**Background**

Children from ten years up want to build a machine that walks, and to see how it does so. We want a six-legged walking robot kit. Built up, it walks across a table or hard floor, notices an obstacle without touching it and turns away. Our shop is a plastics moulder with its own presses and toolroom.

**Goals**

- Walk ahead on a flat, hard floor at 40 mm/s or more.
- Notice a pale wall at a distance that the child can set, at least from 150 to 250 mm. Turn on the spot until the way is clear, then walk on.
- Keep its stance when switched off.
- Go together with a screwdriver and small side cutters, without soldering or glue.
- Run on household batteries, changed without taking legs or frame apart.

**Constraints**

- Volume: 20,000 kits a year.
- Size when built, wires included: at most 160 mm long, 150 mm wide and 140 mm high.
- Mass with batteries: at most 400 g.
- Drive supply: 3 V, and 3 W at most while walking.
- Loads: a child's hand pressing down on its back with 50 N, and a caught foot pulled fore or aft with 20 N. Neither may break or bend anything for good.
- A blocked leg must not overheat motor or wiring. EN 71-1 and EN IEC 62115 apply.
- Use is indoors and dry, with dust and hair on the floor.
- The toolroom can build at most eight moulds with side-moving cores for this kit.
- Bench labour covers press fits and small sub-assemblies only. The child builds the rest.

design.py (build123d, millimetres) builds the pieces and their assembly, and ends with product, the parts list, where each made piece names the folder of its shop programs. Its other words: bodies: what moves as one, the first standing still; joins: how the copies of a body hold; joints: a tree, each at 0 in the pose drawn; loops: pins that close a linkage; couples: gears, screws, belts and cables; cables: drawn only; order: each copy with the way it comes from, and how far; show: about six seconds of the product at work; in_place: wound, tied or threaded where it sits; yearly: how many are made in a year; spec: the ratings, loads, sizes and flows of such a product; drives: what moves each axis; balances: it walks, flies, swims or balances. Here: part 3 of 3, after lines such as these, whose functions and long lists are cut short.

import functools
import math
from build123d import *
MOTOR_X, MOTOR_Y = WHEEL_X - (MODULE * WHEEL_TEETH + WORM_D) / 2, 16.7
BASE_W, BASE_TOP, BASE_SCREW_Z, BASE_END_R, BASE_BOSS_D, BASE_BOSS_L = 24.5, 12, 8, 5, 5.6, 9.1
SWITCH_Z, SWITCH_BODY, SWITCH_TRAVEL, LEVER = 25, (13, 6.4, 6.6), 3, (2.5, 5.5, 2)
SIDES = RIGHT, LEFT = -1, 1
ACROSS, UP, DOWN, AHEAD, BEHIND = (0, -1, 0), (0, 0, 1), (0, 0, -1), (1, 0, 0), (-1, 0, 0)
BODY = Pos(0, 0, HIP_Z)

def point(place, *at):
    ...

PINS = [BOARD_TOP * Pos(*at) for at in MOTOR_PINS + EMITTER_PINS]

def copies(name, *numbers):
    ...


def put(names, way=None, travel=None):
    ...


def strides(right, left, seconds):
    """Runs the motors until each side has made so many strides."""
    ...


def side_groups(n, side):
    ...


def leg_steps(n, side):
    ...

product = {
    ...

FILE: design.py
    "order": [
        *side_groups(1, RIGHT), *side_groups(2, LEFT),
        {"group": "carrier", "steps": [put(["Battery carrier-1"]), put(["Cell holder-1", "Cell contacts-1"], DOWN, 15),
                                       put(copies("Holder screw", 1, 2), UP, 10), put(copies("Holder nut", 1, 2), DOWN, 14)]},
        {"group": "board", "steps": [put(["Board-1"]), put(["Switch-1", "Switch lever-1"], AHEAD, 8), put(["Receiver-1", "Cell socket-1", "Block socket-1"], AHEAD, 8),
                                     put(copies("Board pin", *range(1, len(PINS) + 1)), AHEAD, 8), put(["Sensor hood-1"], AHEAD, 12)]},
        {"group": "emitter", "steps": [put(["Emitter-1"]), {"put": ["Emitter sleeve-1"], "in_place": "threaded"}]},  # slid on wide, then shrunk
        {"group": "dome", "steps": [put(["Dome-1"]), put(["@emitter"], BEHIND, 40)]},
        {"group": "clipped", "steps": [put(["Block battery-1"]), put(["Battery clip-1"], ACROSS, 8)]},
        {"group": "block", "steps": [put(["Block cover-1"]), put(["Cover nut-1"], UP, 6), put(["@clipped"], DOWN, 20)]},
        put(["Motor base-1"]), put(["@right motor"], UP, 20), put(["@left motor"], UP, 20), put(copies("Motor sleeve", 1, 2), UP, 32),
        put(["Gear shaft-1"], ACROSS, 70), put(["Worm wheel-1"], ACROSS, 25), put(["Worm wheel-2"], (0, 1, 0), 25),
        put(["@left side"], (0, 1, 0), 25), put(["Frame screw-5"], (0, 1, 0), 12),
        put(["@carrier"], ACROSS, 75), put(copies("Frame screw", 6, 7), (0, 1, 0), 12), put(["Rear shell-1"], ACROSS, 75), put(["Frame screw-8"], (0, 1, 0), 12),
        put(["@right side"], ACROSS, 25), put(copies("Frame screw", 1, 2, 3, 4), ACROSS, 12),
        *leg_steps(1, RIGHT), *leg_steps(2, LEFT),
        # Terminals and plugs come crimped on their leads, which are threaded through sleeves, shell and board before the board is screwed on
        put(["Right lead sleeve-1", "Left lead sleeve-1"], BEHIND, 7), put(copies("Tab terminal", 1, 2, 3, 4), UP, 6),
        put(["@board"], AHEAD, 30), put(copies("Board screw", 1, 2), AHEAD, 12), put(copies("Pin terminal", *range(1, len(PINS) + 1)), AHEAD, 10),
        put(["Cell plug-1", "Block plug-1"], AHEAD, 10), {"put": ["Cable tie-1"], "in_place": "tied"},
        put(["@dome"], AHEAD, 35), put(copies("Dome screw", 1, 2), AHEAD, 32),
        put(copies("Cell", 1, 2), DOWN, 16), put(["Cell lid-1"], DOWN, 12), put(copies("Lid screw", 1, 2), DOWN, 14), put(["@block"], BEHIND, 45), put(["Cover screw-1"], DOWN, 14),
    ],
    "show": [{"move": {"switch": SWITCH_TRAVEL}, "seconds": 0.5},
             strides(2.25, 2.25, 2), strides(4.25, 0.25, 1.7), strides(6.4, 2.4, 1.8)],
    # Volts and watts are the motors'; the sensor circuit has its own 9 V
    "spec": {"grams": 350, "volts": 3, "watts": 3, "loads": [{"on": "Motor base-1", "newtons": 50, "way": DOWN, "at": point(BODY, MOTOR_X, 0, BASE_TOP)}]},
}
